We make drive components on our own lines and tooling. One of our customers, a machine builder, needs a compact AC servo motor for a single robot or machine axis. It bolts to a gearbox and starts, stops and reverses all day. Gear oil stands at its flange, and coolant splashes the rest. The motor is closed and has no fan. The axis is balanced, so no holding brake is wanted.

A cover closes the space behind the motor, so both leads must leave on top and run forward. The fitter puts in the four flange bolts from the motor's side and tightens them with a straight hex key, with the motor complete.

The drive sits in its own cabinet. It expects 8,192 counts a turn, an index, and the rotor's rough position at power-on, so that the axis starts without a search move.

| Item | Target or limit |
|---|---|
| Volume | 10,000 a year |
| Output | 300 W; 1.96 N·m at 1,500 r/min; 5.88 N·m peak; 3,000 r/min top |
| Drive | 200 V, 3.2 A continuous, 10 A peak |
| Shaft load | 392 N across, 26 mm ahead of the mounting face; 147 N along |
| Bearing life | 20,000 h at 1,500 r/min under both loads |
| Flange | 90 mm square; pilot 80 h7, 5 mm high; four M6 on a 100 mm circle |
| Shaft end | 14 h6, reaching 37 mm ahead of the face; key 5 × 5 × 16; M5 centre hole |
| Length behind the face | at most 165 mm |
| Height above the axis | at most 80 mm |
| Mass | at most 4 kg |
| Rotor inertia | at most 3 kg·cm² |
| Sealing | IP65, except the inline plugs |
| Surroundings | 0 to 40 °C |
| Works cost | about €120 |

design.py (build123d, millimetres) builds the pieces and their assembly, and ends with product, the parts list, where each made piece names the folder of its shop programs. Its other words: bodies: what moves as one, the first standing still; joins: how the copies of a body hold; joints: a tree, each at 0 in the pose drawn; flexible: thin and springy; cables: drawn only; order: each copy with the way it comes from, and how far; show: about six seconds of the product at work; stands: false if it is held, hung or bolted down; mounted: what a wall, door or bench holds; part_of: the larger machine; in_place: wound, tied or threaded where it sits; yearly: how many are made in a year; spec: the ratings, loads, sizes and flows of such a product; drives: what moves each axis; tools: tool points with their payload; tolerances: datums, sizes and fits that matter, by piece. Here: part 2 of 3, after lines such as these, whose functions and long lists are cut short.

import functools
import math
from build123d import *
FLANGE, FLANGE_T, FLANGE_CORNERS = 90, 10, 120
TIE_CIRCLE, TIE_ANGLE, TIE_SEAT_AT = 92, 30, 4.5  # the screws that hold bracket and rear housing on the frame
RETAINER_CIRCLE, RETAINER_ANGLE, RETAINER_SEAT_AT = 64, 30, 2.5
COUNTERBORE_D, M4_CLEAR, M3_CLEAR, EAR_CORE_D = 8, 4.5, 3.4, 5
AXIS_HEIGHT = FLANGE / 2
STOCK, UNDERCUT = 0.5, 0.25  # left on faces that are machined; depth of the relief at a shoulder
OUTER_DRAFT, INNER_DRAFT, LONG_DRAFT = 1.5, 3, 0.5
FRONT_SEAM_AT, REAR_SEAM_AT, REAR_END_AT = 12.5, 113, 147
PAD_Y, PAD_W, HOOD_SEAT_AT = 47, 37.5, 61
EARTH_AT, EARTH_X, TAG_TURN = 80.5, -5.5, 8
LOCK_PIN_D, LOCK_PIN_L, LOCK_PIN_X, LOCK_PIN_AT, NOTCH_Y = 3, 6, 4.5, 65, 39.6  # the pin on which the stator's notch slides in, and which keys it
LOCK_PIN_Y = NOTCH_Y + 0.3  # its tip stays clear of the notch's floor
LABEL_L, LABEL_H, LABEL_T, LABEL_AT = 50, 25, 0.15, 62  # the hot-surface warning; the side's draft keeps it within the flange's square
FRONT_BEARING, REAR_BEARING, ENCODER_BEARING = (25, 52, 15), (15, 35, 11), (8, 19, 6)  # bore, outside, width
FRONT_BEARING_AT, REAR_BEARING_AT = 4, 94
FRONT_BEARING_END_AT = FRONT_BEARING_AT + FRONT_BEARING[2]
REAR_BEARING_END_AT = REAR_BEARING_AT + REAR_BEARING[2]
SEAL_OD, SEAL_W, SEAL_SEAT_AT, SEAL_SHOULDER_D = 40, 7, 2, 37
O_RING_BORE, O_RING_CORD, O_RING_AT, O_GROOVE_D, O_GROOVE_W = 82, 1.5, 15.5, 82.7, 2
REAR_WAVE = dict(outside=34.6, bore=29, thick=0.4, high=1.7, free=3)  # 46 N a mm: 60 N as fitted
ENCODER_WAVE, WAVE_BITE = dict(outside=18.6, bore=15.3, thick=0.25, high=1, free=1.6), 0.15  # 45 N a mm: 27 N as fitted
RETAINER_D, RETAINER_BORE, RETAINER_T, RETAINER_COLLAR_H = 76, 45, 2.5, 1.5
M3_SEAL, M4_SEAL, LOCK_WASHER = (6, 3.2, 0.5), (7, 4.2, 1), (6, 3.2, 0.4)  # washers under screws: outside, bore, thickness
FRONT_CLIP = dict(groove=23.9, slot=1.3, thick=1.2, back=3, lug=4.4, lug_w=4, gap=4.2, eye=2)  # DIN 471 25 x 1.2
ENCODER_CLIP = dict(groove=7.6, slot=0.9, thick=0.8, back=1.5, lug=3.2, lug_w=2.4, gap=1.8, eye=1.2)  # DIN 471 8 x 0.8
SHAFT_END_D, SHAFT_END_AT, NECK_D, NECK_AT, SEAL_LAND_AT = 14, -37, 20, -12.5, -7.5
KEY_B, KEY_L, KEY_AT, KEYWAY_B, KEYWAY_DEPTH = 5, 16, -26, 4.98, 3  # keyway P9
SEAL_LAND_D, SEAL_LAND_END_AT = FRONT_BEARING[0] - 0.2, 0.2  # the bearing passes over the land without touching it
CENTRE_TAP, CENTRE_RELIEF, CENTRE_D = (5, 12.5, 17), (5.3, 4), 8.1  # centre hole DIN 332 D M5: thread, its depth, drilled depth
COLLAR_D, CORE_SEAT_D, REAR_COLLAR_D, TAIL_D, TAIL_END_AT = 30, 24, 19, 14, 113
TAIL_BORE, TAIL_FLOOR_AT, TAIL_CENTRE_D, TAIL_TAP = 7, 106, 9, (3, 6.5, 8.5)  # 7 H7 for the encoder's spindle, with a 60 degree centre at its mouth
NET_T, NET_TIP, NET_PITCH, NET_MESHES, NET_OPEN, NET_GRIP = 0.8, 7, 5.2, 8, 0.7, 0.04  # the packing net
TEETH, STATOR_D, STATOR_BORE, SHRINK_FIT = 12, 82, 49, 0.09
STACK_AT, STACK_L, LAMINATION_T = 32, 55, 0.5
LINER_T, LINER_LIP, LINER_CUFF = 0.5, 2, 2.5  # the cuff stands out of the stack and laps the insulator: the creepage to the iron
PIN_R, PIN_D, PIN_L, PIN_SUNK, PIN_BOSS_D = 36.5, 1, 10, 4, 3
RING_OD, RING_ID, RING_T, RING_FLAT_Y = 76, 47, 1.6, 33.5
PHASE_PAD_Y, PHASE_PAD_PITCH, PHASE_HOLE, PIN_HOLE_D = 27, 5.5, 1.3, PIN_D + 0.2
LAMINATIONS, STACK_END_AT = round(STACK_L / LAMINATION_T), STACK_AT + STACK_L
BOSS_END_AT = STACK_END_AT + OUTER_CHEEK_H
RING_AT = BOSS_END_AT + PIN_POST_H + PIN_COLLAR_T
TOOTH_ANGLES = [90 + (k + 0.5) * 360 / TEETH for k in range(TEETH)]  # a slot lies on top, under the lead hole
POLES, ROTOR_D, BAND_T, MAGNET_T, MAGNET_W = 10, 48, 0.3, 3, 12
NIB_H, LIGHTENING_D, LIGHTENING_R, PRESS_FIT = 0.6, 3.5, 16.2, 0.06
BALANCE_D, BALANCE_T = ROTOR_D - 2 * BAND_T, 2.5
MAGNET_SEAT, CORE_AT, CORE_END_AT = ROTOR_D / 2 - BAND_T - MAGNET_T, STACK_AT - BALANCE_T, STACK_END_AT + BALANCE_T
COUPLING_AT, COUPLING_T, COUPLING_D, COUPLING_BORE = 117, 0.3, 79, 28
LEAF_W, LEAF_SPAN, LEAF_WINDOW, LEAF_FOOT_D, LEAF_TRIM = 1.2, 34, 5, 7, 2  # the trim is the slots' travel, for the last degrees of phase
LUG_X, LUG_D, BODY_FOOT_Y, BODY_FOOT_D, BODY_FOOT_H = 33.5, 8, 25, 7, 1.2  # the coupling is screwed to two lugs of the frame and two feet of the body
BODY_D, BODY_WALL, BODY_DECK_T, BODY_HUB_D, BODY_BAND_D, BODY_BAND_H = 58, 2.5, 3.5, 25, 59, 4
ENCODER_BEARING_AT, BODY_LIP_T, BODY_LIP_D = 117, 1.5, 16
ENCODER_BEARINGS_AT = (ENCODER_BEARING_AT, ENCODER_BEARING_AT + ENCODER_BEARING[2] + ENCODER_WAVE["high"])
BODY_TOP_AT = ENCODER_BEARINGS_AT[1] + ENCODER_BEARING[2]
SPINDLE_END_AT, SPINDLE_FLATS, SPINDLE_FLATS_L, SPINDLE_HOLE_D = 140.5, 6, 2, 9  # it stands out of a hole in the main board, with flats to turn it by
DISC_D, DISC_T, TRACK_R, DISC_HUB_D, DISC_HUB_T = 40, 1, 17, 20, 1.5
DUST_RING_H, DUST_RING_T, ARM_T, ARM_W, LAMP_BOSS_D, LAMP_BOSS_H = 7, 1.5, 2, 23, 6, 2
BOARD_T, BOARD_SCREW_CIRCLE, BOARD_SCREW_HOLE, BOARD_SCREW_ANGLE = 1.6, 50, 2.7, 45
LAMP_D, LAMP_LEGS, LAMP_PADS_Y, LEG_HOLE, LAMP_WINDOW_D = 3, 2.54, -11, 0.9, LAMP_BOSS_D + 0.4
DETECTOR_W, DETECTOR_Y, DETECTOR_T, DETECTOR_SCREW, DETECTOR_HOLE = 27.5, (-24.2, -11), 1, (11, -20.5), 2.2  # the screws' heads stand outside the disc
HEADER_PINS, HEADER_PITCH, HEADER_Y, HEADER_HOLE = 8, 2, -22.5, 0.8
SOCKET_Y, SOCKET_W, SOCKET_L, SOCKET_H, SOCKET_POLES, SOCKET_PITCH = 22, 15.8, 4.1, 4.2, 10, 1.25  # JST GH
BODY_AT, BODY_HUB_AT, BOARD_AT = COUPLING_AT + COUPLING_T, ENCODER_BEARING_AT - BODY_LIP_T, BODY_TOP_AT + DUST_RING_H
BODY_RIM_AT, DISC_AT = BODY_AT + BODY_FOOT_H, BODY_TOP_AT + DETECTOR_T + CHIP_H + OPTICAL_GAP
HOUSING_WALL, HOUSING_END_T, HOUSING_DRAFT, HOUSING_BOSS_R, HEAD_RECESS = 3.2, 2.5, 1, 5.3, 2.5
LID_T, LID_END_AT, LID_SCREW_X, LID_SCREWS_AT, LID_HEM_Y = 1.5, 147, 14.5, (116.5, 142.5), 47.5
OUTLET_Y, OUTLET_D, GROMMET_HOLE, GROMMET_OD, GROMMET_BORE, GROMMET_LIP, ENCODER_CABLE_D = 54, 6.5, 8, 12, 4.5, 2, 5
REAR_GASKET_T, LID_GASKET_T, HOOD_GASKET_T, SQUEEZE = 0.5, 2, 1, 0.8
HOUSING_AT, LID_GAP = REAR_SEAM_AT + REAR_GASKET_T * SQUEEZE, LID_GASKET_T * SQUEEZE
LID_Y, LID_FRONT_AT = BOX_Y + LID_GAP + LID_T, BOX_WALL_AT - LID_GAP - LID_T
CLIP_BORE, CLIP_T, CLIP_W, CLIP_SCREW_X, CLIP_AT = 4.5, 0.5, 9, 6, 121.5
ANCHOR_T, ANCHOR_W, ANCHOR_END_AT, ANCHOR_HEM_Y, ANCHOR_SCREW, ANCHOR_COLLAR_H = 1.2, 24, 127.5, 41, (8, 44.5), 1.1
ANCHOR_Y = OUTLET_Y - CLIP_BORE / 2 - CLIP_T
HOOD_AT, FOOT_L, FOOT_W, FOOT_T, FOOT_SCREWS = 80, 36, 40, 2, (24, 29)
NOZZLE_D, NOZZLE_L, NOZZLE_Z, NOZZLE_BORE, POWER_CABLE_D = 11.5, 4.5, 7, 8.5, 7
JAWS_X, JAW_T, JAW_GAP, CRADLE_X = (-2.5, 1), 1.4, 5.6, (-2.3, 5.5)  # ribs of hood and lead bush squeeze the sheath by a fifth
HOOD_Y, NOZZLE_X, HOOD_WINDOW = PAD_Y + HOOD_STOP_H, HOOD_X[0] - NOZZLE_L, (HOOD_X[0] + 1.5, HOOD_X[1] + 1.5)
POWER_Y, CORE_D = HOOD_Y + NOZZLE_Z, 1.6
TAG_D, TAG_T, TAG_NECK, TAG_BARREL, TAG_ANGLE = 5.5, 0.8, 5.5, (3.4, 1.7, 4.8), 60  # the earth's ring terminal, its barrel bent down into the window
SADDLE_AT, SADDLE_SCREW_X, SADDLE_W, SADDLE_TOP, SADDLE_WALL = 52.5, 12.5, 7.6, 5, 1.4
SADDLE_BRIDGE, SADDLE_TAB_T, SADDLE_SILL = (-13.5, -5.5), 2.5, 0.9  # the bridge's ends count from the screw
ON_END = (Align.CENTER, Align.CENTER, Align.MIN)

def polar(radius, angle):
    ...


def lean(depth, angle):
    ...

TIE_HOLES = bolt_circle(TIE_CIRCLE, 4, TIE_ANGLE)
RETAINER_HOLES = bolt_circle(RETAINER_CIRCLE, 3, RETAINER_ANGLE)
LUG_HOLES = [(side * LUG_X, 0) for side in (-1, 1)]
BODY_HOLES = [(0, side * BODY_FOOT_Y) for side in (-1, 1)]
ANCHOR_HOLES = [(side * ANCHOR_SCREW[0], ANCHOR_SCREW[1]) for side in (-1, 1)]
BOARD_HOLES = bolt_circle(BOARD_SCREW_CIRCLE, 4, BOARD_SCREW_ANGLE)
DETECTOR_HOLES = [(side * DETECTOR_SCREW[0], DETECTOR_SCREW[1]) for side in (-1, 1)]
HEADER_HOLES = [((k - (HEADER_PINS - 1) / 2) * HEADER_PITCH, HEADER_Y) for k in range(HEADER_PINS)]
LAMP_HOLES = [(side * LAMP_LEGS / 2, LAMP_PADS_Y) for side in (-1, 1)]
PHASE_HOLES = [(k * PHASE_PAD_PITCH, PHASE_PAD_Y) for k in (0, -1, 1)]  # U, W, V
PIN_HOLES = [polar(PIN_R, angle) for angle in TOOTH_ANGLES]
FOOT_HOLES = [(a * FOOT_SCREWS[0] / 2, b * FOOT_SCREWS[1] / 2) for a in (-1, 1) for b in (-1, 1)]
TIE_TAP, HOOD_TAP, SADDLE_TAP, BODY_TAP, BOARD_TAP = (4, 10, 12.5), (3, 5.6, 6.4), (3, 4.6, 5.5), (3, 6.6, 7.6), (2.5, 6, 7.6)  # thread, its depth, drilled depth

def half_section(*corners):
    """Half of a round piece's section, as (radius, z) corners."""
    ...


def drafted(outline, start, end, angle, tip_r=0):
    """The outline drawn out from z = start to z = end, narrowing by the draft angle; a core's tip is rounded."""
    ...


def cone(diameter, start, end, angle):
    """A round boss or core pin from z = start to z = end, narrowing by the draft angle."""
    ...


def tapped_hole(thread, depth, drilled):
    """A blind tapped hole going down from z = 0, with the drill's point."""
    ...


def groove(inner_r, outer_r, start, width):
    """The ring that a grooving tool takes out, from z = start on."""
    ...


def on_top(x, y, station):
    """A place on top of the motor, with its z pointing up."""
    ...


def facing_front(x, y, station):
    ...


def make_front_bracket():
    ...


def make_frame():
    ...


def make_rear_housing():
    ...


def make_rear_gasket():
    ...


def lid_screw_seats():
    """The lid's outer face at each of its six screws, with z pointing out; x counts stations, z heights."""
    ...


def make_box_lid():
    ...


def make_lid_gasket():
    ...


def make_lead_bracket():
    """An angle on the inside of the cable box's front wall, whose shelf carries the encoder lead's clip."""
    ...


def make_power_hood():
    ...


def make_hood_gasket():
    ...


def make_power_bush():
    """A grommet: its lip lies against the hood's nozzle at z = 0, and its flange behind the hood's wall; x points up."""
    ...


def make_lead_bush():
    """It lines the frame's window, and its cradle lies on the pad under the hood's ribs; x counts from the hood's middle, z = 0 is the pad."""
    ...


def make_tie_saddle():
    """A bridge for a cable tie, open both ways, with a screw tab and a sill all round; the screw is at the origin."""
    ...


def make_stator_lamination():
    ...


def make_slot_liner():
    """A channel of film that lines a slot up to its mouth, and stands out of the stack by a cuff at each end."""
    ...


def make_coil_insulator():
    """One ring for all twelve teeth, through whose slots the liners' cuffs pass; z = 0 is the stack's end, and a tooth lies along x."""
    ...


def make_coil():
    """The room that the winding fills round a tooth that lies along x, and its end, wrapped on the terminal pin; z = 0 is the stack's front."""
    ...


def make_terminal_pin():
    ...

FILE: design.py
def make_connection_ring():
    with BuildPart() as ring:
        with BuildSketch():
            Circle(RING_OD / 2)
            Circle(RING_ID / 2, mode=Mode.SUBTRACT)
            with Locations((0, RING_FLAT_Y)):
                RectangleRounded(2 * PHASE_PAD_PITCH + 2, 20, 1, align=(Align.CENTER, Align.MIN), mode=Mode.SUBTRACT)  # lets the leads pass
            with Locations(*PIN_HOLES):
                Circle(PIN_HOLE_D / 2, mode=Mode.SUBTRACT)
            with Locations(*PHASE_HOLES):
                Circle(PHASE_HOLE / 2, mode=Mode.SUBTRACT)
        extrude(amount=RING_T)
    return ring.part


# ---------------------------------------------------------------- rotor

FRONT_SEAT_R, CORE_SEAT_R, REAR_SEAT_R = FRONT_BEARING[0] / 2 + 0.004, (CORE_SEAT_D + PRESS_FIT) / 2, REAR_BEARING[0] / 2 + 0.003  # k5 journals
SHAFT_FRONT_CONTOUR = [(SHAFT_END_D / 2 - 0.8, SHAFT_END_AT), (SHAFT_END_D / 2, SHAFT_END_AT + 0.8), (SHAFT_END_D / 2, NECK_AT), (NECK_D / 2 - 0.3, NECK_AT), (NECK_D / 2, NECK_AT + 0.3),
                       (NECK_D / 2 + 0.8, SEAL_LAND_AT - 0.7), (SEAL_LAND_D / 2 - 0.6, SEAL_LAND_AT - 0.4), (SEAL_LAND_D / 2, SEAL_LAND_AT + 1), (SEAL_LAND_D / 2, SEAL_LAND_END_AT),
                       (FRONT_SEAT_R, SEAL_LAND_END_AT + 0.5), (FRONT_SEAT_R, FRONT_BEARING_END_AT), (COLLAR_D / 2 - 0.4, FRONT_BEARING_END_AT), (COLLAR_D / 2, FRONT_BEARING_END_AT + 0.4)]
SHAFT_REAR_CONTOUR = [(TAIL_D / 2 - 0.4, TAIL_END_AT), (TAIL_D / 2, TAIL_END_AT - 0.4), (TAIL_D / 2, REAR_BEARING_END_AT + 1), (REAR_SEAT_R, REAR_BEARING_END_AT), (REAR_SEAT_R, REAR_BEARING_AT),
                      (REAR_COLLAR_D / 2, REAR_BEARING_AT), (REAR_COLLAR_D / 2, CORE_END_AT + 2), (CORE_SEAT_R - 0.5, CORE_END_AT + 2), (CORE_SEAT_R, CORE_END_AT + 0.5), (CORE_SEAT_R, CORE_AT),
                      (COLLAR_D / 2, CORE_AT)]
# The circlip's groove and an undercut at each shoulder, as (radius, station where it starts)
SHAFT_GROOVE_W = FRONT_CLIP["slot"]
SHAFT_FRONT_GROOVES = [(SHAFT_END_D / 2 - UNDERCUT, NECK_AT - SHAFT_GROOVE_W), (FRONT_CLIP["groove"] / 2, FRONT_BEARING_AT - SHAFT_GROOVE_W),
                       (FRONT_BEARING[0] / 2 - UNDERCUT, FRONT_BEARING_END_AT - SHAFT_GROOVE_W)]
SHAFT_REAR_GROOVES = [(REAR_BEARING[0] / 2 - UNDERCUT, REAR_BEARING_AT), (CORE_SEAT_D / 2 - UNDERCUT, CORE_AT)]


def centre_hole(mouth, bore, depth):
    """A 60 degree centre at the mouth of a bore that goes down from z = 0; the shaft is ground between two of them."""
    with BuildPart() as hole:
        revolve(half_section((0, 0), (mouth / 2, 0), (bore / 2, -lean((mouth - bore) / 2, 60)), (bore / 2, -depth), (0, -depth)))
    return hole.part


def make_shaft():
    with BuildPart() as shaft:
        revolve(half_section((0, SHAFT_END_AT), *SHAFT_FRONT_CONTOUR, *SHAFT_REAR_CONTOUR[::-1], (0, TAIL_END_AT)))
        for floor_r, start in SHAFT_FRONT_GROOVES + SHAFT_REAR_GROOVES:
            add(groove(floor_r, COLLAR_D / 2, start, SHAFT_GROOVE_W), mode=Mode.SUBTRACT)
        with BuildSketch(Plane(on_top(0, SHAFT_END_D / 2, KEY_AT))):
            SlotOverall(KEY_L, KEYWAY_B, rotation=90)
        extrude(amount=-KEYWAY_DEPTH, mode=Mode.SUBTRACT)
        with Locations(facing_front(0, 0, SHAFT_END_AT)):
            add(centre_hole(CENTRE_D, *CENTRE_RELIEF), mode=Mode.SUBTRACT)
            add(tapped_hole(*CENTRE_TAP), mode=Mode.SUBTRACT)
        with Locations((0, 0, TAIL_END_AT)):
            add(centre_hole(TAIL_CENTRE_D, TAIL_BORE, TAIL_END_AT - TAIL_FLOOR_AT), mode=Mode.SUBTRACT)
        with Locations((0, 0, TAIL_FLOOR_AT)):
            add(tapped_hole(*TAIL_TAP), mode=Mode.SUBTRACT)
    return shaft.part


def make_rotor_lamination():
    with BuildPart() as lamination:
        with BuildSketch():
            Circle(math.hypot(MAGNET_SEAT + NIB_H, MAGNET_W / 2))
            with PolarLocations(MAGNET_SEAT, POLES):
                Rectangle(2 * MAGNET_T, MAGNET_W + 0.1, align=(Align.MIN, Align.CENTER), mode=Mode.SUBTRACT)  # a flat between two nibs
            Circle(CORE_SEAT_D / 2, mode=Mode.SUBTRACT)
            with PolarLocations(LIGHTENING_R, POLES):
                Circle(LIGHTENING_D / 2, mode=Mode.SUBTRACT)
        extrude(amount=LAMINATION_T)
    return lamination.part


def washer(outside, bore, thickness):
    with BuildPart() as ring:
        Cylinder(outside / 2, thickness, align=ON_END)
        Hole(bore / 2)
    return ring.part


def make_balance_ring():
    return washer(BALANCE_D, CORE_SEAT_D, BALANCE_T)


def make_magnet():
    with BuildPart() as magnet:
        with BuildSketch():
            Circle(ROTOR_D / 2 - BAND_T)
            with Locations((MAGNET_SEAT, 0)):
                Rectangle(2 * MAGNET_T, MAGNET_W, align=(Align.MIN, Align.CENTER), mode=Mode.INTERSECT)
        extrude(amount=STACK_L)
    return magnet.part


def make_magnet_band():
    return washer(ROTOR_D, BALANCE_D, STACK_L + 2 * BALANCE_T)


def make_bearing_retainer():
    with BuildPart() as retainer:
        add(washer(RETAINER_D, RETAINER_BORE, RETAINER_T))
        with Locations(*RETAINER_HOLES):
            Cylinder((4 + RETAINER_T) / 2, RETAINER_COLLAR_H, align=(Align.CENTER, Align.CENTER, Align.MAX))  # makes the M4 thread one diameter long
            Hole(4 / 2)
    return retainer.part


def net_form(inset):
    """The packing net's outside, or its inside if inset: a sleeve that is lifted by the key and narrows beyond the shaft."""
    r, key_top = SHAFT_END_D / 2 - NET_GRIP + NET_T - inset, SHAFT_END_D / 2 + KEY_B - KEYWAY_DEPTH + NET_T - inset
    with BuildPart() as form:
        revolve(half_section((0, NECK_AT), (r, NECK_AT), (r, SHAFT_END_AT - 1), (r - 3, SHAFT_END_AT - NET_TIP), (0, SHAFT_END_AT - NET_TIP)))
        for at, rise in ((SHAFT_END_AT - 1, 2.6), (KEY_AT - KEY_L / 2, 0), (KEY_AT + KEY_L / 2, 0), (NECK_AT, 1)):
            with BuildSketch(Plane.XY.offset(at)):
                flat = KEY_B / 2 + (NET_T - inset) / 2
                Polygon((0.78 * r, 0.55 * r), (flat, key_top - rise), (-flat, key_top - rise), (-0.78 * r, 0.55 * r), align=None)
        loft(ruled=True)
    return form.part


def make_shaft_net():
    half_w, half_l = math.pi * SHAFT_END_D / 2 / NET_MESHES * NET_OPEN, NET_PITCH * NET_OPEN
    with BuildPart() as mesh:
        for r in (2, 12):
            with BuildSketch(Plane.YZ.offset(r)):
                w = half_w * r / (SHAFT_END_D / 2)
                Polygon((w, 0), (0, half_l), (-w, 0), (0, -half_l), align=None)
        loft()
    with BuildPart() as net:
        add(net_form(0))
        add(net_form(NET_T), mode=Mode.SUBTRACT)
        for row in range(7):
            with Locations((0, 0, NECK_AT - row * NET_PITCH)), PolarLocations(0, NET_MESHES, 90 + row % 2 * 180 / NET_MESHES):
                add(mesh.part, mode=Mode.SUBTRACT)
        with Locations((0, 0, SHAFT_END_AT - NET_TIP)):
            add(washer(SHAFT_END_D - 3.4, SHAFT_END_D - 6.4, 1))  # its cut end curls in
    return net.part


# ---------------------------------------------------------------- encoder


def make_coupling():
    """A flat spring: two leaves hold its middle to the frame, and two across them hold the encoder's body to its middle.

    The leaves bend aside for the shaft's run-out and end play, and carry torque along their length, without backlash.
    """
    with BuildSketch() as window:
        RectangleRounded(LEAF_WINDOW, LEAF_SPAN, 1.5, align=(Align.MAX, Align.CENTER))
    with BuildPart() as coupling:
        with BuildSketch() as flat:
            Rectangle(2 * LUG_X + LEAF_W, 2 * BODY_FOOT_Y + LEAF_W)
            Circle(COUPLING_D / 2, mode=Mode.INTERSECT)
            with PolarLocations(LUG_X - LEAF_W / 2, 2):
                add(window.sketch, mode=Mode.SUBTRACT)
            with PolarLocations(BODY_FOOT_Y - LEAF_W / 2, 2, 90):
                add(window.sketch, mode=Mode.SUBTRACT)
            with Locations(*LUG_HOLES):
                SlotCenterToCenter(LEAF_TRIM, LEAF_FOOT_D, rotation=90)
            with Locations(*BODY_HOLES):
                Circle(LEAF_FOOT_D / 2)
            on_lug_leaves = [v for v in flat.vertices() if abs(abs(v.X) - LUG_X) < LEAF_W and abs(v.Y) < LEAF_FOOT_D]
            on_body_leaves = [v for v in flat.vertices() if abs(abs(v.Y) - BODY_FOOT_Y) < LEAF_W and abs(v.X) < LEAF_FOOT_D]
            fillet(on_lug_leaves + on_body_leaves, 1)
            with Locations(*LUG_HOLES):
                SlotCenterToCenter(LEAF_TRIM, M3_CLEAR, rotation=90, mode=Mode.SUBTRACT)
            with Locations(*BODY_HOLES):
                Circle(M3_CLEAR / 2, mode=Mode.SUBTRACT)
            Circle(COUPLING_BORE / 2, mode=Mode.SUBTRACT)
        extrude(amount=COUPLING_T)
    return coupling.part


@functools.cache
def encoder_body_casting():
    """A cup on two feet with the bearing hub inside, as it leaves the die, which parts at its rim."""
    top, deck, band_end = BODY_TOP_AT + STOCK, BODY_TOP_AT - BODY_DECK_T, BODY_RIM_AT + BODY_BAND_H
    with BuildSketch() as room:
        Circle(BODY_D / 2 - BODY_WALL + 0.5)
        with Locations(*BOARD_HOLES):
            Circle(2.8, mode=Mode.SUBTRACT)
        with Locations(*BODY_HOLES):
            Circle(BODY_FOOT_D / 2 + 0.1, mode=Mode.SUBTRACT)
        fillet(room.vertices(), 1.5)
    with BuildSketch() as well:
        with Locations((0, HEADER_Y)):
            SlotOverall(HEADER_PINS * HEADER_PITCH + 2, 4)
    with BuildPart() as casting:
        add(cone(BODY_BAND_D + 2 * STOCK + 0.2, BODY_RIM_AT, band_end, INNER_DRAFT))
        add(cone(BODY_D + 0.6, band_end, top, OUTER_DRAFT))
        add(drafted(room.sketch, BODY_RIM_AT, deck, INNER_DRAFT, 0.6), mode=Mode.SUBTRACT)
        add(cone(BODY_HUB_D + 1, deck, BODY_HUB_AT, 4))
        fillet([edge for edge in casting.edges().filter_by(GeomType.CIRCLE) if (round(edge.center().Z, 1), round(2 * edge.radius, 1)) == (deck, BODY_HUB_D + 1)], 0.8)
        with Locations(*BODY_HOLES):
            add(cone(BODY_FOOT_D, BODY_RIM_AT, BODY_AT - STOCK, 6))
        add(cone(ENCODER_BEARING[1] - 0.6, top, ENCODER_BEARING_AT + STOCK, INNER_DRAFT), mode=Mode.SUBTRACT)
        add(cone(BODY_LIP_D - 0.6, ENCODER_BEARING_AT + STOCK, BODY_HUB_AT, 6), mode=Mode.SUBTRACT)
        add(drafted(well.sketch, top, BODY_TOP_AT - 1.5, 7), mode=Mode.SUBTRACT)  # room for the header's pins
    return casting.part


BODY_BAND_CONTOUR = [(BODY_BAND_D / 2 - 0.4, BODY_RIM_AT), (BODY_BAND_D / 2, BODY_RIM_AT + 0.4), (BODY_BAND_D / 2, BODY_RIM_AT + BODY_BAND_H + 1)]
BODY_SEAT_R = ENCODER_BEARING[1] / 2 + 0.015  # room for the retaining compound
BODY_SEAT_CONTOUR = [(BODY_SEAT_R + 0.3, BODY_TOP_AT), (BODY_SEAT_R, BODY_TOP_AT - 0.3), (BODY_SEAT_R, ENCODER_BEARING_AT), (BODY_LIP_D / 2, ENCODER_BEARING_AT), (BODY_LIP_D / 2, BODY_HUB_AT - 0.5)]


def make_encoder_body():
    with BuildPart() as body:
        add(encoder_body_casting())
        revolve(half_section((BODY_BAND_CONTOUR[0][0], BODY_AT), *BODY_BAND_CONTOUR, (BODY_BAND_D / 2, BODY_TOP_AT), *BODY_SEAT_CONTOUR,
                             (BODY_HUB_D / 2 + 2, BODY_HUB_AT - 0.5), (BODY_HUB_D / 2 + 2, BODY_AT)), mode=Mode.INTERSECT)
        with Locations(*(facing_front(x, y, BODY_AT) for x, y in BODY_HOLES)):
            add(tapped_hole(*BODY_TAP), mode=Mode.SUBTRACT)
        with Locations(*((x, y, BODY_TOP_AT) for x, y in BOARD_HOLES)):
            add(tapped_hole(*BOARD_TAP), mode=Mode.SUBTRACT)
        with Locations(*((x, y, BODY_TOP_AT) for x, y in DETECTOR_HOLES)):
            Hole(2 / 2, 5)
    return body.part


JOURNAL_R, NOSE_R = ENCODER_BEARING[0] / 2 + 0.002, TAIL_BORE / 2 - 0.005  # the nose is 7 g6
ENCODER_SHAFT_CONTOUR = [(NOSE_R - 0.5, TAIL_FLOOR_AT), (NOSE_R, TAIL_FLOOR_AT + 0.8), (NOSE_R, TAIL_END_AT + 0.5), (JOURNAL_R, TAIL_END_AT + 1.5), (JOURNAL_R, BODY_TOP_AT),
                         (JOURNAL_R + 1.1, BODY_TOP_AT), (JOURNAL_R + 1.1, DISC_AT - DISC_HUB_T), (DISC_HUB_D / 2, DISC_AT - DISC_HUB_T), (DISC_HUB_D / 2, DISC_AT)]
DISC_PILOT_CONTOUR = [(JOURNAL_R - 0.35, SPINDLE_END_AT), (JOURNAL_R - 0.05, SPINDLE_END_AT - 0.3), (JOURNAL_R - 0.05, DISC_AT)]
ENCODER_CLIP_AT = ENCODER_BEARING_AT - ENCODER_CLIP["thick"]  # the wave washer holds the clip against the groove's front flank


def make_encoder_shaft():
    """The spindle: a screw through it draws its nose onto the floor of the bore in the motor's shaft, at any angle."""
    with BuildPart() as shaft:
        revolve(half_section((0, TAIL_FLOOR_AT), *ENCODER_SHAFT_CONTOUR, *DISC_PILOT_CONTOUR[::-1], (0, SPINDLE_END_AT)))
        add(groove(ENCODER_CLIP["groove"] / 2, DISC_HUB_D / 2, ENCODER_CLIP_AT, ENCODER_CLIP["slot"]), mode=Mode.SUBTRACT)
        with Locations((0, 0, SPINDLE_END_AT)):
            Hole(M3_CLEAR / 2)
            with PolarLocations(SPINDLE_FLATS / 2, 2):
                Box(SPINDLE_FLATS, SPINDLE_FLATS, 2 * SPINDLE_FLATS_L, align=(Align.MIN, Align.CENTER, Align.CENTER), mode=Mode.SUBTRACT)
    return shaft.part


def make_code_disc():
    return washer(DISC_D, ENCODER_BEARING[0], DISC_T)


def make_dust_ring():
    """It closes the room round the disc and carries the lamp on an arm; z = 0 is the main board's seat."""
    with BuildSketch() as bore:
        Circle(BODY_D / 2 - DUST_RING_T + 0.15)
        with Locations(*BOARD_HOLES):
            Circle(BOARD_SCREW_HOLE / 2 + DUST_RING_T, mode=Mode.SUBTRACT)
        fillet(bore.vertices(), 1)
    with BuildPart() as ring:
        add(cone(BODY_D, 0, -DUST_RING_H, 1))
        add(drafted(bore.sketch, -DUST_RING_H, 0, 1), mode=Mode.SUBTRACT)
        with BuildSketch():
            with Locations((0, LAMP_BOSS_D / 2 + 0.5 - TRACK_R)):
                RectangleRounded(ARM_W, BODY_D / 2, 3, align=(Align.CENTER, Align.MAX))
            Circle(BODY_D / 2 - 1, mode=Mode.INTERSECT)
            with Locations((0, HEADER_Y)):
                SlotOverall(HEADER_PINS * HEADER_PITCH + 1, 2, mode=Mode.SUBTRACT)
        extrude(amount=-ARM_T)
        with Locations((0, -TRACK_R)):
            add(cone(LAMP_BOSS_D, 0, LAMP_BOSS_H, 1))
            add(cone(LAMP_D + 0.15, LAMP_BOSS_H, -ARM_T, 0.6), mode=Mode.SUBTRACT)
        with Locations(*BOARD_HOLES):
            add(cone(BOARD_SCREW_HOLE + 0.2, -DUST_RING_H, 0, 0.7), mode=Mode.SUBTRACT)
    return ring.part


def make_main_board():
    with BuildPart() as board:
        Cylinder(BODY_D / 2, BOARD_T, align=ON_END)
        for holes, diameter in ((BOARD_HOLES, BOARD_SCREW_HOLE), (HEADER_HOLES, HEADER_HOLE), (LAMP_HOLES, LEG_HOLE), ([(0, -TRACK_R)], LAMP_WINDOW_D), ([(0, 0)], SPINDLE_HOLE_D)):
            with Locations(*holes):
                Hole(diameter / 2)
    return board.part


def make_detector_board():
    with BuildPart() as board:
        with BuildSketch():
            with Locations((0, sum(DETECTOR_Y) / 2)):
                RectangleRounded(DETECTOR_W, DETECTOR_Y[1] - DETECTOR_Y[0], 3)
        extrude(amount=DETECTOR_T)
        for holes, diameter in ((DETECTOR_HOLES, DETECTOR_HOLE), (HEADER_HOLES, HEADER_HOLE)):
            with Locations(*holes):
                Hole(diameter / 2)
    return board.part


def make_encoder_lamp():
    """A 3 mm infrared LED that shines toward -z from its flange, its legs formed to reach the main board."""
    r, reach = LAMP_D / 2, TRACK_R + LAMP_PADS_Y
    with BuildPart() as lamp:
        Cylinder(r + 0.4, 1, align=ON_END)
        Cylinder(r, 2.7, align=(Align.CENTER, Align.CENTER, Align.MAX))
        with Locations((0, 0, -2.7)):
            Sphere(r - 0.01)
        for x, _ in LAMP_HOLES:
            with BuildSketch(Plane.YZ.offset(x - 0.25)):
                Polygon((-0.25, 1), (0.25, 1), (0.25, 2.5), (reach - 0.25, 2.5), (reach - 0.25, -2.8), (reach + 0.25, -2.8), (reach + 0.25, 3), (-0.25, 3), align=None)
            extrude(amount=0.5)
    return lamp.part


def make_pin_header():
    """A board-to-board header that stands on the detector board at z = 0."""
    with BuildPart() as header:
        Box(HEADER_PINS * HEADER_PITCH, 2, 1.5, align=ON_END)
        with Locations((0, 0, -DETECTOR_T - 0.7)), GridLocations(HEADER_PITCH, 0, HEADER_PINS, 1):
            Box(0.5, 0.5, DUST_RING_H + BOARD_T + 1.7, align=ON_END)
    return header.part


def make_board_socket():
    with BuildPart() as socket:
        Box(SOCKET_W, SOCKET_L, SOCKET_H, align=ON_END)
        with Locations((0, 0.5, SOCKET_H / 2)):
            Box(SOCKET_W - 2, SOCKET_L - 1, SOCKET_H - 1.2, mode=Mode.SUBTRACT)
    return socket.part


def make_board_plug():
    with BuildPart() as plug:
        with Locations((0, 0.5, SOCKET_H / 2)):
            Box(SOCKET_W - 2 + 0.04, SOCKET_L - 1, SOCKET_H - 1.2 + 0.04)
        with Locations((0, SOCKET_L / 2, SOCKET_H / 2)):
            Box(SOCKET_W - 1.5, 2.5, SOCKET_H - 0.4, align=(Align.CENTER, Align.MIN, Align.CENTER))
    return plug.part


# ---------------------------------------------------------------- standard parts


def screw_shank(d, length):
    return half_section((0, 0), (d / 2, 0), (d / 2, 0.12 * d - length), (0.38 * d, -length), (0, -length))


def make_cap_screw(d, length):
    """ISO 4762."""
    head_d, key = {3: (5.5, 2.5), 4: (7, 3)}[d]
    with BuildPart() as screw:
        Cylinder(head_d / 2, d, align=ON_END)
        chamfer(screw.edges().sort_by(Axis.Z)[-1], d / 10)
        revolve(screw_shank(d, length))
        with BuildSketch(Plane.XY.offset(d)):
            RegularPolygon(key / 2, 6, major_radius=False)
        extrude(amount=-0.55 * d, mode=Mode.SUBTRACT)
    return screw.part


def make_button_screw(length):
    """ISO 7380 M4."""
    with BuildPart() as screw:
        with BuildSketch(Plane.XZ):
            with BuildLine():
                Polyline((1.55, 2.2), (0, 2.2), (0, 0), (3.8, 0), (3.8, 0.35))
                RadiusArc((3.8, 0.35), (1.55, 2.2), -4.4)
            make_face()
        revolve()
        revolve(screw_shank(4, length))
        with BuildSketch(Plane.XY.offset(2.2)):
            RegularPolygon(1.25, 6, major_radius=False)
        extrude(amount=-1.4, mode=Mode.SUBTRACT)
    return screw.part


def make_pan_screw(d, length):
    """ISO 7045."""
    head_d, head_h = {2: (4, 1.6), 2.5: (5, 2.1), 3: (5.6, 2.4)}[d]
    with BuildPart() as screw:
        Cylinder(head_d / 2, head_h, align=ON_END)
        fillet(screw.edges().sort_by(Axis.Z)[-1], head_h / 2)
        revolve(screw_shank(d, length))
        with BuildSketch(Plane.XY.offset(head_h)):
            Rectangle(d, d / 4)
            Rectangle(d / 4, d)
        extrude(amount=-0.6 * head_h, mode=Mode.SUBTRACT)
    return screw.part


def make_inner_ring(bore, outside, width):
    with BuildPart() as ring:
        add(washer(bore + 0.32 * (outside - bore), bore, width))
        chamfer(ring.edges().filter_by(GeomType.CIRCLE).group_by(SortBy.RADIUS)[0], width / 20 + 0.1)
        with Locations((0, 0, width / 2)):
            Torus((bore + outside) / 4, 0.14 * (outside - bore) + 0.05, mode=Mode.SUBTRACT)  # raceway
    return ring.part


def make_outer_ring(bore, outside, width):
    """The outer ring with the balls and shields that it covers."""
    with BuildPart() as ring:
        add(washer(outside, bore + 0.32 * (outside - bore) + 0.6, width))
        chamfer(ring.edges().filter_by(GeomType.CIRCLE).group_by(SortBy.RADIUS)[-1], width / 20 + 0.1)
        with BuildSketch(Plane.XY, Plane.XY.offset(width)):
            Circle((outside - 0.3 * (outside - bore)) / 2)
        extrude(amount=0.3, both=True, mode=Mode.SUBTRACT)
        with Locations((0, 0, width / 2)):
            Torus((bore + outside) / 4, 0.14 * (outside - bore))  # the balls' path
    return ring.part


def make_oil_seal():
    """Type A, with its closed side on z = 0 and its sprung lip toward +z."""
    r, h, w = SEAL_LAND_D / 2, (SEAL_OD - SEAL_LAND_D) / 2, SEAL_W
    case = [(0.93, 0), (1, 0.1), (1, 0.9), (0.93, 1), (0.76, 1), (0.72, 0.95), (0.72, 0.28)]
    lip = [(0.3, 0.28), (0.25, 0.42), (0.3, 0.56), (0.3, 0.76), (0.36, 0.8), (0.36, 0.88), (0.3, 0.95), (0.23, 0.95), (0, 0.72), (0.205, 0.28), (0.22, 0)]
    with BuildPart() as seal:
        with BuildSketch(Plane.XZ):
            Polygon(*[(r + a * h, b * w) for a, b in case], *[(r + a * w, b * w) for a, b in lip], align=None)
            with Locations((r + 0.34 * w, 0.66 * w)):
                Circle(0.07 * w)  # the garter spring
        revolve()
    return seal.part


def make_o_ring():
    with BuildPart() as ring:
        Torus((O_RING_BORE + O_RING_CORD) / 2, O_RING_CORD / 2)
    return ring.part


def make_wave_washer(outside, bore, thick, high, free):
    """As fitted, with its crests a little into the two faces on which they press."""
    wave = (high + 2 * WAVE_BITE - thick) / 2
    rims = [Edge.make_spline([(*polar(d / 2, a), wave + wave * math.cos(math.radians(3 * a))) for a in range(0, 360, 10)], periodic=True) for d in (bore, outside)]
    with BuildPart() as spring:
        extrude(Face.make_surface_from_curves(*rims), amount=thick, dir=(0, 0, 1))
    return spring.part


def make_circlip(groove, slot, thick, back, lug, lug_w, gap, eye):
    inner, across = groove / 2, (gap + lug_w) / 2
    with BuildPart() as clip:
        with BuildSketch() as flat:
            with Locations((0, 0.2 * back)):
                Circle(inner + 0.8 * back)
            with Locations((-across, -0.6 * inner), (across, -0.6 * inner)):
                Rectangle(lug_w, inner + lug, align=(Align.CENTER, Align.MAX))
            Circle(inner + lug, mode=Mode.INTERSECT)
            Circle(inner, mode=Mode.SUBTRACT)
            Rectangle(gap, inner + 2 * lug, align=(Align.CENTER, Align.MAX), mode=Mode.SUBTRACT)
            fillet(flat.vertices(), 0.15 * back)
            down = math.sqrt((inner + lug - eye) ** 2 - across**2)
            with Locations((-across, -down), (across, -down)):
                Circle(eye / 2, mode=Mode.SUBTRACT)
        extrude(amount=thick)
    return clip.part


def make_key():
    with BuildPart() as key:
        with BuildSketch():
            SlotOverall(KEY_L, KEY_B)
        extrude(amount=KEY_B)
        chamfer(key.faces().filter_by(Axis.Z).edges(), 0.3)
    return key.part


def make_grommet():
    """The lid's outer face lies on z = 0."""
    with BuildPart() as grommet:
        with Locations((0, 0, GROMMET_LIP / 2), (0, 0, -LID_T - GROMMET_LIP / 2)):
            Cylinder(GROMMET_OD / 2, GROMMET_LIP)
        fillet(grommet.edges().filter_by(GeomType.CIRCLE), 0.4 * GROMMET_LIP)
        with Locations((0, 0, -LID_T / 2)):
            Cylinder(GROMMET_HOLE / 2, LID_T)
        Hole(GROMMET_BORE / 2)
    return grommet.part


def make_earth_tag():
    """A bare crimp ring terminal; its neck runs along x, and its barrel is bent down."""
    outside, bore, length = TAG_BARREL
    with BuildPart() as tag:
        Cylinder(TAG_D / 2, TAG_T, align=ON_END)
        Box(TAG_NECK + 0.7, outside - 0.6, TAG_T, align=(Align.MIN, Align.CENTER, Align.MIN))
        with Locations(Location((TAG_NECK, 0, 0), (0, 90 + TAG_ANGLE, 0)) * Pos(-outside / 2, 0, 0)):
            Cylinder(outside / 2, length, align=ON_END)
            Cylinder(bore / 2, length, align=ON_END, mode=Mode.SUBTRACT)
        Hole(1.6, 1)
    return tag.part


def make_lock_washer():
    """DIN 6798 A, pressed flat."""
    with BuildPart() as ring:
        add(washer(*LOCK_WASHER))
        with PolarLocations(LOCK_WASHER[0] / 2, 9):
            Box(1.4, 0.25, 2, mode=Mode.SUBTRACT)
    return ring.part


def make_lock_pin():
    """ISO 8752, as it sits in its hole."""
    with BuildPart() as pin:
        Cylinder(LOCK_PIN_D / 2, LOCK_PIN_L, align=ON_END)
        chamfer(pin.edges().filter_by(GeomType.CIRCLE), 0.6, 0.3)
        Hole(LOCK_PIN_D / 2 - 0.6)
        Box(0.36, LOCK_PIN_D, LOCK_PIN_L, align=(Align.CENTER, Align.MAX, Align.MIN), mode=Mode.SUBTRACT)
    return pin.part


def make_lead_clip():
    """A P-clip, drawn shut into the sheath of a lead that runs along y; it lies on z = 0, with its screw at the origin."""
    r = CLIP_BORE / 2
    with BuildPart() as clip:
        with BuildSketch(Plane.XZ):
            with Locations((-CLIP_SCREW_X, r + CLIP_T)):
                Circle(r + CLIP_T)
            with Locations((-CLIP_SCREW_X, 0)):
                Rectangle(CLIP_SCREW_X + CLIP_W / 2 - 0.5, 2 * CLIP_T, align=(Align.MIN, Align.MIN))
            with Locations((-CLIP_SCREW_X, r + CLIP_T)):
                Circle(r, mode=Mode.SUBTRACT)
        extrude(amount=CLIP_W / 2, both=True)
        fillet(clip.edges().filter_by(Axis.Z).group_by(Axis.X)[-1], 3)
        Hole(M3_CLEAR / 2, 4 * CLIP_T)
    return clip.part

def make_warning_label():
    """Its glued face lies on z = 0."""
    with BuildPart() as label:
        with BuildSketch():
            RectangleRounded(LABEL_L, LABEL_H, 2)
        extrude(amount=LABEL_T)
    return label.part


def make_inline_plug(columns, rows, pitch, length):
    """A latching plug housing with keyed silos; it lies on z = 0, and its cable enters at x = 0."""
    width, height = columns * pitch + 1.6, rows * pitch + 1.6
    with BuildPart() as plug:
        Box(length - 9, width, height, align=(Align.MIN, Align.CENTER, Align.MIN))
        fillet(plug.edges().filter_by(Axis.X), 0.6)
        with BuildSketch(Plane.YZ.offset(length - 9)):
            with Locations((0, height / 2)), GridLocations(pitch, pitch, columns, rows):
                Trapezoid(pitch - 0.5, pitch - 0.5, 84)
                Circle(pitch / 4, mode=Mode.SUBTRACT)
        extrude(amount=9)
        with BuildSketch(Plane.XZ):
            Polygon((3, height), (6, height), (6, height + 1.5), (length - 2, height + 1.5), (length - 2, height + 0.6), (length, height + 2.5), (3, height + 2.5), align=None)
        extrude(amount=1.8, both=True)
    return plug.part


# ---------------------------------------------------------------- assembly

MOTOR = Plane((0, 0, AXIS_HEIGHT), x_dir=(0, 1, 0), z_dir=(1, 0, 0)).location
LEVEL = Location((0, 0, AXIS_HEIGHT))
HOOD = Location((HOOD_AT, 0, AXIS_HEIGHT + HOOD_Y))
TO_FRONT = Rot(0, -90, 0)
POWER_PLUG, ENCODER_PLUG = (45, 70, 0), (70, 92, 0)


def at(station, angle=0, x=0, y=0):
    """A place on the motor's axis, turned about it by the angle."""
    return MOTOR * Location((x, y, station), (0, 0, angle))


def world(x, y, station):
    return [station, x, AXIS_HEIGHT + y]


if __name__ == "__main__":
    stator_lamination, rotor_lamination, magnet, balance_ring = make_stator_lamination(), make_rotor_lamination(), make_magnet(), make_balance_ring()
    liner, insulator, coil, terminal_pin = make_slot_liner(), make_coil_insulator(), make_coil(), make_terminal_pin()
    encoder_inner, encoder_outer = make_inner_ring(*ENCODER_BEARING), make_outer_ring(*ENCODER_BEARING)
    bracket_screw, retainer_screw, housing_screw = make_cap_screw(4, 16), make_cap_screw(4, 20), make_button_screw(40)
    short_screw, long_screw, board_screw, detector_screw = make_pan_screw(3, 6), make_pan_screw(3, 8), make_pan_screw(2.5, 14), make_pan_screw(2, 4)
    lid_seal, retainer_seal, lock_washer = washer(*M3_SEAL), washer(*M4_SEAL), make_lock_washer()
    assembly = Compound(children=[
        at(0) * make_frame(),  # Frame-1
        at(0) * make_front_bracket(),  # Front bracket-1
        at(0) * make_rear_housing(),  # Rear housing-1
        at((REAR_SEAM_AT + HOUSING_AT - REAR_GASKET_T) / 2) * make_rear_gasket(),  # Rear gasket-1
        LEVEL * make_box_lid(),  # Box lid-1
        LEVEL * make_lid_gasket(),  # Lid gasket-1
        LEVEL * Pos(LID_FRONT_AT, 0, OUTLET_Y) * TO_FRONT * make_grommet(),  # Encoder grommet-1
        HOOD * make_power_hood(),  # Power hood-1
        LEVEL * Pos(HOOD_AT, 0, PAD_Y) * make_hood_gasket(),  # Hood gasket-1
        HOOD * Pos(NOZZLE_X, 0, NOZZLE_Z) * TO_FRONT * make_power_bush(),  # Power bush-1
        LEVEL * Pos(SADDLE_AT, SADDLE_SCREW_X, PAD_Y) * make_tie_saddle(),  # Tie saddle-1
        LEVEL * Pos(HOOD_AT, 0, PAD_Y) * make_lead_bush(),  # Lead bush-1
        LEVEL * Pos(EARTH_AT, EARTH_X, PAD_Y) * Rot(0, 0, TAG_TURN) * make_earth_tag(),  # Earth tag-1
        LEVEL * Pos(EARTH_AT, EARTH_X, PAD_Y + TAG_T + LOCK_WASHER[2]) * short_screw,  # Earth screw-1
        LEVEL * Pos(LOCK_PIN_AT, LOCK_PIN_X, LOCK_PIN_Y) * make_lock_pin(),  # Stator pin-1
        LEVEL * Pos(LABEL_AT, lean(REAR_SEAM_AT + STOCK - LABEL_AT, LONG_DRAFT) - FLANGE / 2, 0) * Rot(0, 0, -LONG_DRAFT) * Rot(90, 0, 0) * make_warning_label(),  # Warning label-1
        at(0) * make_lead_bracket(),  # Lead bracket-1
        LEVEL * Pos(CLIP_AT, CLIP_SCREW_X, ANCHOR_Y) * Rot(0, 0, 90) * make_lead_clip(),  # Lead clip-1
        LEVEL * Pos(CLIP_AT, CLIP_SCREW_X, ANCHOR_Y + 2 * CLIP_T) * short_screw,  # Lead clip screw-1
        *[at(REAR_SEAM_AT + ANCHOR_T, 0, x, y) * short_screw for x, y in ANCHOR_HOLES],  # Lead bracket screw
        *[at(STACK_AT + k * LAMINATION_T) * stator_lamination for k in range(LAMINATIONS)],  # Stator lamination
        *[at(STACK_AT - LINER_CUFF, angle - 180 / TEETH) * liner for angle in TOOTH_ANGLES],  # Slot liner
        at(STACK_END_AT, TOOTH_ANGLES[1]) * insulator,  # Coil insulator-1
        at(STACK_AT, TOOTH_ANGLES[1]) * Rot(180, 0, 0) * insulator,  # Coil insulator-2
        *[at(STACK_AT, angle) * coil for angle in TOOTH_ANGLES],  # Coil
        *[at(BOSS_END_AT - PIN_SUNK, 0, x, y) * terminal_pin for x, y in PIN_HOLES],  # Terminal pin
        at(RING_AT) * make_connection_ring(),  # Connection ring-1
        at(0) * make_shaft(),  # Shaft-1
        LEVEL * Pos(KEY_AT, 0, SHAFT_END_D / 2 - KEYWAY_DEPTH) * make_key(),  # Key-1
        at(0) * make_shaft_net(),  # Shaft net-1
        *[at(STACK_AT + k * LAMINATION_T) * rotor_lamination for k in range(LAMINATIONS)],  # Rotor lamination
        *[at(station) * balance_ring for station in (CORE_AT, STACK_END_AT)],  # Balance ring
        *[at(STACK_AT, k * 360 / POLES) * magnet for k in range(POLES)],  # Magnet
        at(CORE_AT) * make_magnet_band(),  # Magnet band-1
        at(FRONT_BEARING_AT) * make_inner_ring(*FRONT_BEARING),  # Front bearing inner ring-1
        at(FRONT_BEARING_AT) * make_outer_ring(*FRONT_BEARING),  # Front bearing outer ring-1
        at(FRONT_BEARING_AT - FRONT_CLIP["thick"]) * make_circlip(**FRONT_CLIP),  # Front circlip-1
        at(FRONT_BEARING_END_AT) * make_bearing_retainer(),  # Bearing retainer-1
        at(REAR_BEARING_AT) * make_inner_ring(*REAR_BEARING),  # Rear bearing inner ring-1
        at(REAR_BEARING_AT) * make_outer_ring(*REAR_BEARING),  # Rear bearing outer ring-1
        at(REAR_BEARING_END_AT - WAVE_BITE) * make_wave_washer(**REAR_WAVE),  # Wave washer-1
        MOTOR * facing_front(0, 0, SEAL_SEAT_AT) * make_oil_seal(),  # Oil seal-1
        at(O_RING_AT) * make_o_ring(),  # O-ring-1
        at(COUPLING_AT) * make_coupling(),  # Coupling-1
        at(0) * make_encoder_body(),  # Encoder body-1
        at(0) * make_encoder_shaft(),  # Encoder shaft-1
        at(SPINDLE_END_AT) * make_cap_screw(3, 40),  # Spindle screw-1
        *[at(station) * encoder_inner for station in ENCODER_BEARINGS_AT],  # Encoder bearing inner ring
        *[at(station) * encoder_outer for station in ENCODER_BEARINGS_AT],  # Encoder bearing outer ring
        at(ENCODER_BEARING_AT + ENCODER_BEARING[2] - WAVE_BITE) * make_wave_washer(**ENCODER_WAVE),  # Encoder wave washer-1
        at(ENCODER_CLIP_AT) * make_circlip(**ENCODER_CLIP),  # Encoder circlip-1
        at(DISC_AT) * make_code_disc(),  # Code disc-1
        at(BODY_TOP_AT) * make_detector_board(),  # Detector board-1
        at(BODY_TOP_AT + DETECTOR_T, y=HEADER_Y) * make_pin_header(),  # Pin header-1
        at(BOARD_AT) * make_dust_ring(),  # Dust ring-1
        at(BOARD_AT) * make_main_board(),  # Main board-1
        at(BOARD_AT + LAMP_BOSS_H, y=-TRACK_R) * make_encoder_lamp(),  # Encoder lamp-1
        at(BOARD_AT + BOARD_T, y=SOCKET_Y) * make_board_socket(),  # Board socket-1
        at(BOARD_AT + BOARD_T, y=SOCKET_Y) * make_board_plug(),  # Board plug-1
        *[MOTOR * facing_front(x, y, TIE_SEAT_AT) * bracket_screw for x, y in TIE_HOLES],  # Bracket screw
        *[MOTOR * facing_front(x, y, RETAINER_SEAT_AT) * retainer_seal for x, y in RETAINER_HOLES],  # Retainer screw seal
        *[MOTOR * facing_front(x, y, RETAINER_SEAT_AT - M4_SEAL[2]) * retainer_screw for x, y in RETAINER_HOLES],  # Retainer screw
        *[at(REAR_END_AT - HEAD_RECESS, 0, x, y) * housing_screw for x, y in TIE_HOLES],  # Housing screw
        *[LEVEL * seat * lid_seal for seat in lid_screw_seats()],  # Lid screw seal
        *[LEVEL * seat * Pos(0, 0, M3_SEAL[2]) * long_screw for seat in lid_screw_seats()],  # Lid screw
        *[HOOD * Pos(x, y, FOOT_T) * lock_washer for x, y in FOOT_HOLES],  # Hood washer
        *[HOOD * Pos(x, y, FOOT_T + LOCK_WASHER[2]) * long_screw for x, y in FOOT_HOLES],  # Hood screw
        LEVEL * Pos(EARTH_AT, EARTH_X, PAD_Y + TAG_T) * lock_washer,  # Earth washer-1
        LEVEL * Pos(SADDLE_AT, SADDLE_SCREW_X, PAD_Y + SADDLE_TAB_T) * short_screw,  # Saddle screw-1
        *[at(BODY_AT, 0, x, y) * lock_washer for x, y in LUG_HOLES],  # Encoder washer
        *[at(BODY_AT + LOCK_WASHER[2], 0, x, y) * short_screw for x, y in LUG_HOLES],  # Encoder screw
        *[MOTOR * facing_front(x, y, COUPLING_AT) * short_screw for x, y in BODY_HOLES],  # Coupling screw
        *[at(BOARD_AT + BOARD_T, 0, x, y) * board_screw for x, y in BOARD_HOLES],  # Board screw
        *[at(BODY_TOP_AT + DETECTOR_T, 0, x, y) * detector_screw for x, y in DETECTOR_HOLES],  # Detector screw
        Location(POWER_PLUG) * make_inline_plug(2, 2, 4.2, 24),  # Power plug-1
        Location(ENCODER_PLUG) * make_inline_plug(4, 3, 4.2, 24),  # Encoder plug-1
    ])


def copies(name, count, first=1):
    return [f"{name}-{k}" for k in range(first, first + count)]


def put(names, way, travel):
    return {"put": [names] if isinstance(names, str) else names, "from": way, "travel": travel}


def lead(diameter, finish, *points):
    return {"d": diameter, "finish": finish, "through": [["stator", list(place), list(way)] for place, way in points]}


FRONT, REAR, ABOVE, BELOW = [-1, 0, 0], [1, 0, 0], [0, 0, 1], [0, 0, -1]
STATOR_STACK, ROTOR_STACK = copies("Stator lamination", LAMINATIONS), copies("Rotor lamination", LAMINATIONS)
LINERS, COILS, PINS, MAGNETS = copies("Slot liner", TEETH), copies("Coil", TEETH), copies("Terminal pin", TEETH), copies("Magnet", POLES)
REAR_INSULATOR, FRONT_INSULATOR = copies("Coil insulator", 2)
SHEATH_END_AT, ENCODER_SHEATH_END_AT = HOOD_AT + JAWS_X[1] + 3.5, CLIP_AT + CLIP_W / 2 + 3
*PHASE_CORES, EARTH_CORE = [(x, POWER_Y + y) for x, y in (polar(CORE_D + 0.1, a) for a in range(110, 470, 90))]  # where they leave the sheath
CORE_LANES, CORES_Y, LOOP_AT = [k * (CORE_D + 0.1) for k in (0, -1, 1)], 38.4, RING_AT + RING_T + 5.5  # they pass side by side under the frame's roof
EARTH_LANE, EARTH_LOOP_R = 4, 3 * CORE_D
EARTH_BARREL = (Location((EARTH_AT, EARTH_X, AXIS_HEIGHT + PAD_Y), TAG_TURN) * Location((TAG_NECK, 0, 0), (0, 90 + TAG_ANGLE, 0)) * Pos(-TAG_BARREL[0] / 2, 0, 0))
POLE_PLACES = [((SOCKET_POLES - 1) / 2 - k) * SOCKET_PITCH for k in range(SOCKET_POLES)]
CORE_COLOURS = ("red", "black", "blue", "white", "yellow", "white", "green", "white", "orange", "white")
BLACK_PAINT = "#2b2422 paint"
SERRATED = {"bought": "serrated lock washer DIN 6798 A 3.2 x 6 x 0.4", "material": "spring steel", "finish": "zinc steel", "grams": 0.06}
WAVE_SIZES = "{outside} x {bore} x {thick}, free height {free}"

product = {
    "name": "AC servo motor, 300 W, 90 mm flange",
    "yearly": 10000,
    "pieces": {
        "Frame": {"folder": "frame", "material": "aluminium A380", "finish": BLACK_PAINT},
        "Front bracket": {"folder": "front_bracket", "material": "aluminium A380", "finish": "#6e5f55 aluminium"},  # its machined faces; the cast edges are painted black
        "Rear housing": {"folder": "rear_housing", "material": "aluminium A380", "finish": BLACK_PAINT},
        "Rear gasket": {"folder": "rear_gasket", "material": "rubber NBR", "finish": "black rubber"},
        "Box lid": {"folder": "box_lid", "material": "steel DC01", "finish": BLACK_PAINT},
        "Lid gasket": {"folder": "lid_gasket", "material": "rubber NBR", "finish": "black rubber"},
        "Power hood": {"folder": "power_hood", "material": "aluminium A380", "finish": BLACK_PAINT},
        "Hood gasket": {"folder": "hood_gasket", "material": "rubber NBR", "finish": "black rubber"},
        "Power bush": {"folder": "power_bush", "material": "rubber NBR", "finish": "black rubber"},
        "Lead bush": {"folder": "lead_bush", "material": "PBT-GF30 V0", "finish": "#e8dcb8 plastic"},
        "Lead bracket": {"folder": "lead_bracket", "material": "steel DC01", "finish": "zinc steel"},
        "Tie saddle": {"folder": "tie_saddle", "material": "PA6", "finish": "black plastic"},
        "Stator lamination": {"folder": "stator_lamination", "material": "electrical steel M400-50A", "finish": "steel"},
        "Slot liner": {"folder": "slot_liner", "material": "PET", "finish": "white plastic", "flexible": True},
        "Coil insulator": {"folder": "coil_insulator", "material": "PBT-GF30 V0", "finish": "#e8dcb8 plastic"},
        "Connection ring": {"folder": "connection_ring", "material": "FR4", "finish": "green plastic"},
        "Shaft": {"folder": "shaft", "material": "steel C45", "finish": "bright steel"},
        "Rotor lamination": {"folder": "rotor_lamination", "material": "electrical steel M400-50A", "finish": "steel"},
        "Balance ring": {"folder": "balance_ring", "material": "brass C260", "finish": "brass"},
        "Bearing retainer": {"folder": "bearing_retainer", "material": "steel DC01", "finish": "zinc steel"},
        "Coupling": {"folder": "coupling", "material": "stainless spring steel 301", "finish": "stainless steel", "flexible": True},
        "Encoder body": {"folder": "encoder_body", "material": "aluminium A380", "finish": "cast aluminium"},
        "Encoder shaft": {"folder": "encoder_shaft", "material": "stainless steel 303", "finish": "stainless steel"},
        "Dust ring": {"folder": "dust_ring", "material": "PBT-GF30", "finish": "black plastic"},
        "Main board": {"folder": "main_board", "material": "FR4", "finish": "green plastic"},
        "Detector board": {"folder": "detector_board", "material": "FR4", "finish": "green plastic"},
        "Coil": {"bought": "enamelled copper wire 0.71 mm, class F, solderable, 36 turns wound in place", "material": "copper", "finish": "copper", "grams": 19.5},
        "Terminal pin": {"bought": "collared terminal pin 1 x 10, its shank knurled to 1.2, tinned brass", "material": "brass", "finish": "tinned", "grams": 0.07},
        "Magnet": {"bought": "sintered NdFeB loaf magnet N38SH, 55 x 12 x 3, nickel plated", "material": "NdFeB", "finish": "nickel", "grams": 13.6},
        "Magnet band": {"bought": "glass-fibre banding tape in epoxy, three wraps", "material": "glass fibre", "finish": "#d9cf9a plastic", "grams": 4.5},
        "Front bearing inner ring": {"bought": "BEARING 6205"},
        "Front bearing outer ring": {"bought": "BEARING 6205"},
        "Rear bearing inner ring": {"bought": "BEARING 6202"},
        "Rear bearing outer ring": {"bought": "BEARING 6202"},
        "Encoder bearing inner ring": {"bought": "BEARING 698"},
        "Encoder bearing outer ring": {"bought": "BEARING 698"},
        "Front circlip": {"bought": "shaft circlip DIN 471 25 x 1.2, groove 23.9 x 1.3", "material": "spring steel", "finish": "blackened spring steel", "grams": 1.8, "flexible": True},
        "Encoder circlip": {"bought": "shaft circlip DIN 471 8 x 0.8, groove 7.6 x 0.9", "material": "spring steel", "finish": "blackened spring steel", "grams": 0.2, "flexible": True},
        "Wave washer": {"bought": f"wave spring washer for bearing 6202, {WAVE_SIZES.format(**REAR_WAVE)}, 60 N", "material": "spring steel", "finish": "bright steel", "grams": 0.9, "flexible": True},
        "Encoder wave washer": {"bought": f"wave spring washer for a 19 mm bearing, {WAVE_SIZES.format(**ENCODER_WAVE)}, 27 N", "material": "spring steel", "finish": "bright steel", "grams": 0.17, "flexible": True},
        "Oil seal": {"bought": "rotary shaft seal 25 x 40 x 7, type A, nbr", "material": "rubber", "finish": "black rubber", "grams": 11.8},
        "O-ring": {"bought": "ORING 82x1.5"},
        "Key": {"bought": "parallel key DIN6885 A 5 x 5 x 16, steel C45", "material": "steel C45", "finish": "bright steel", "grams": 2.9},
        "Shaft net": {"bought": "protective net sleeve for shafts of 12 to 20 mm, polyethylene", "material": "LDPE", "finish": "#f07a28 plastic", "grams": 0.5, "flexible": True},
        "Code disc": {"bought": "glass code disc 40 x 8 x 1, 2048 lines, an index and three commutation tracks for 10 poles", "material": "glass", "finish": "clear", "grams": 3},
        "Encoder lamp": {"bought": "infrared point-source LED 3 mm with collimating lens, 850 nm, 20 mA, for 125 C, legs formed", "material": "epoxy", "finish": "clear", "grams": 0.15},
        "Pin header": {"bought": "board-to-board pin header 1x8, 2 mm pitch, tinned brass contacts", "material": "brass", "finish": "black plastic", "grams": 0.2},
        "Board socket": {"bought": "JST GH socket SM10B-GHS-TB, 10 poles, 1 A", "material": "PA6", "finish": "white plastic", "grams": 0.4},
        "Board plug": {"bought": "JST GH plug GHR-10V-S, 10 poles, keyed and latching, 1 A", "material": "PBT", "finish": "white plastic", "grams": 0.3},
        "Encoder grommet": {"bought": "sealing grommet for a 5 mm cable, 4.5 x 12 x 5.5, nitrile, for an 8 mm hole in a 1.5 mm panel", "material": "rubber", "finish": "black rubber", "grams": 0.5, "flexible": True},
        "Earth tag": {"bought": "bare crimp ring terminal M3 for 0.5 to 1.5 mm2, 5.5 x 12.5, barrel bent 60 deg", "material": "copper, tinned", "finish": "tinned", "grams": 0.5},
        "Stator pin": {"bought": "slotted spring pin ISO 8752 3 x 6, heavy duty, 6.32 kN", "material": "spring steel", "finish": "oiled spring steel", "grams": 0.2, "flexible": True},
        "Lead clip": {"bought": "steel P-clip 4.5, band 9 x 0.5 with rounded edges, M3", "material": "zinc steel", "finish": "zinc steel", "grams": 1, "flexible": True},
        "Warning label": {"bought": "self-adhesive polyester label 50 x 25 x 0.15, for 120 C, printed with the hot-surface sign ISO 7010 W017 and 'Hot surface: fit a ventilated guard wherever people can reach'", "material": "PET", "finish": "yellow plastic", "grams": 0.25, "flexible": True},
        "Retainer screw seal": {"bought": "sealing washer M4, 4.2 x 7 x 1, steel with a bonded nitrile lip", "material": "zinc steel", "finish": "zinc steel", "grams": 0.15},
        "Lid screw seal": {"bought": "sealing washer M3, 3.2 x 6 x 0.5, steel coated with nitrile on both faces", "material": "zinc steel", "finish": "blackened steel", "grams": 0.06},
        "Hood washer": {**SERRATED, "finish": "blackened steel"},  # they bite through the paint and earth the hood
        "Earth washer": SERRATED,
        "Encoder washer": SERRATED,
        "Power plug": {"bought": "inline plug, 4 poles, 4.2 mm pitch, keyed and latching, 600 V 9 A", "material": "PA6", "finish": "white plastic", "grams": 3},
        "Encoder plug": {"bought": "inline plug, 12 poles, 4.2 mm pitch, keyed and latching", "material": "PA6", "finish": "white plastic", "grams": 7},
        # Screws that have no serrated washer go in with medium thread-locking compound, which the joins leave out
        "Bracket screw": {"bought": "ISO4762 M4x16", "finish": "blackened steel"},
        "Retainer screw": {"bought": "ISO4762 M4x20", "finish": "blackened steel"},
        "Housing screw": {"bought": "ISO7380 M4x40", "finish": "blackened steel"},
        "Lid screw": {"bought": "ISO7045 M3x8", "finish": "blackened steel"},
        "Hood screw": {"bought": "ISO7045 M3x8", "finish": "blackened steel"},
        "Saddle screw": {"bought": "ISO7045 M3x6", "finish": "blackened steel"},
        "Earth screw": {"bought": "ISO7045 M3x6"},
        "Lead bracket screw": {"bought": "ISO7045 M3x6"},
        "Lead clip screw": {"bought": "ISO7045 M3x6"},
        "Encoder screw": {"bought": "ISO7045 M3x6"},
        "Coupling screw": {"bought": "ISO7045 M3x6"},
        "Spindle screw": {"bought": "ISO4762 M3x40"},
        "Board screw": {"bought": "ISO7045 M2.5x14"},
        "Detector screw": {"bought": "ISO7045 M2x4"},
    },
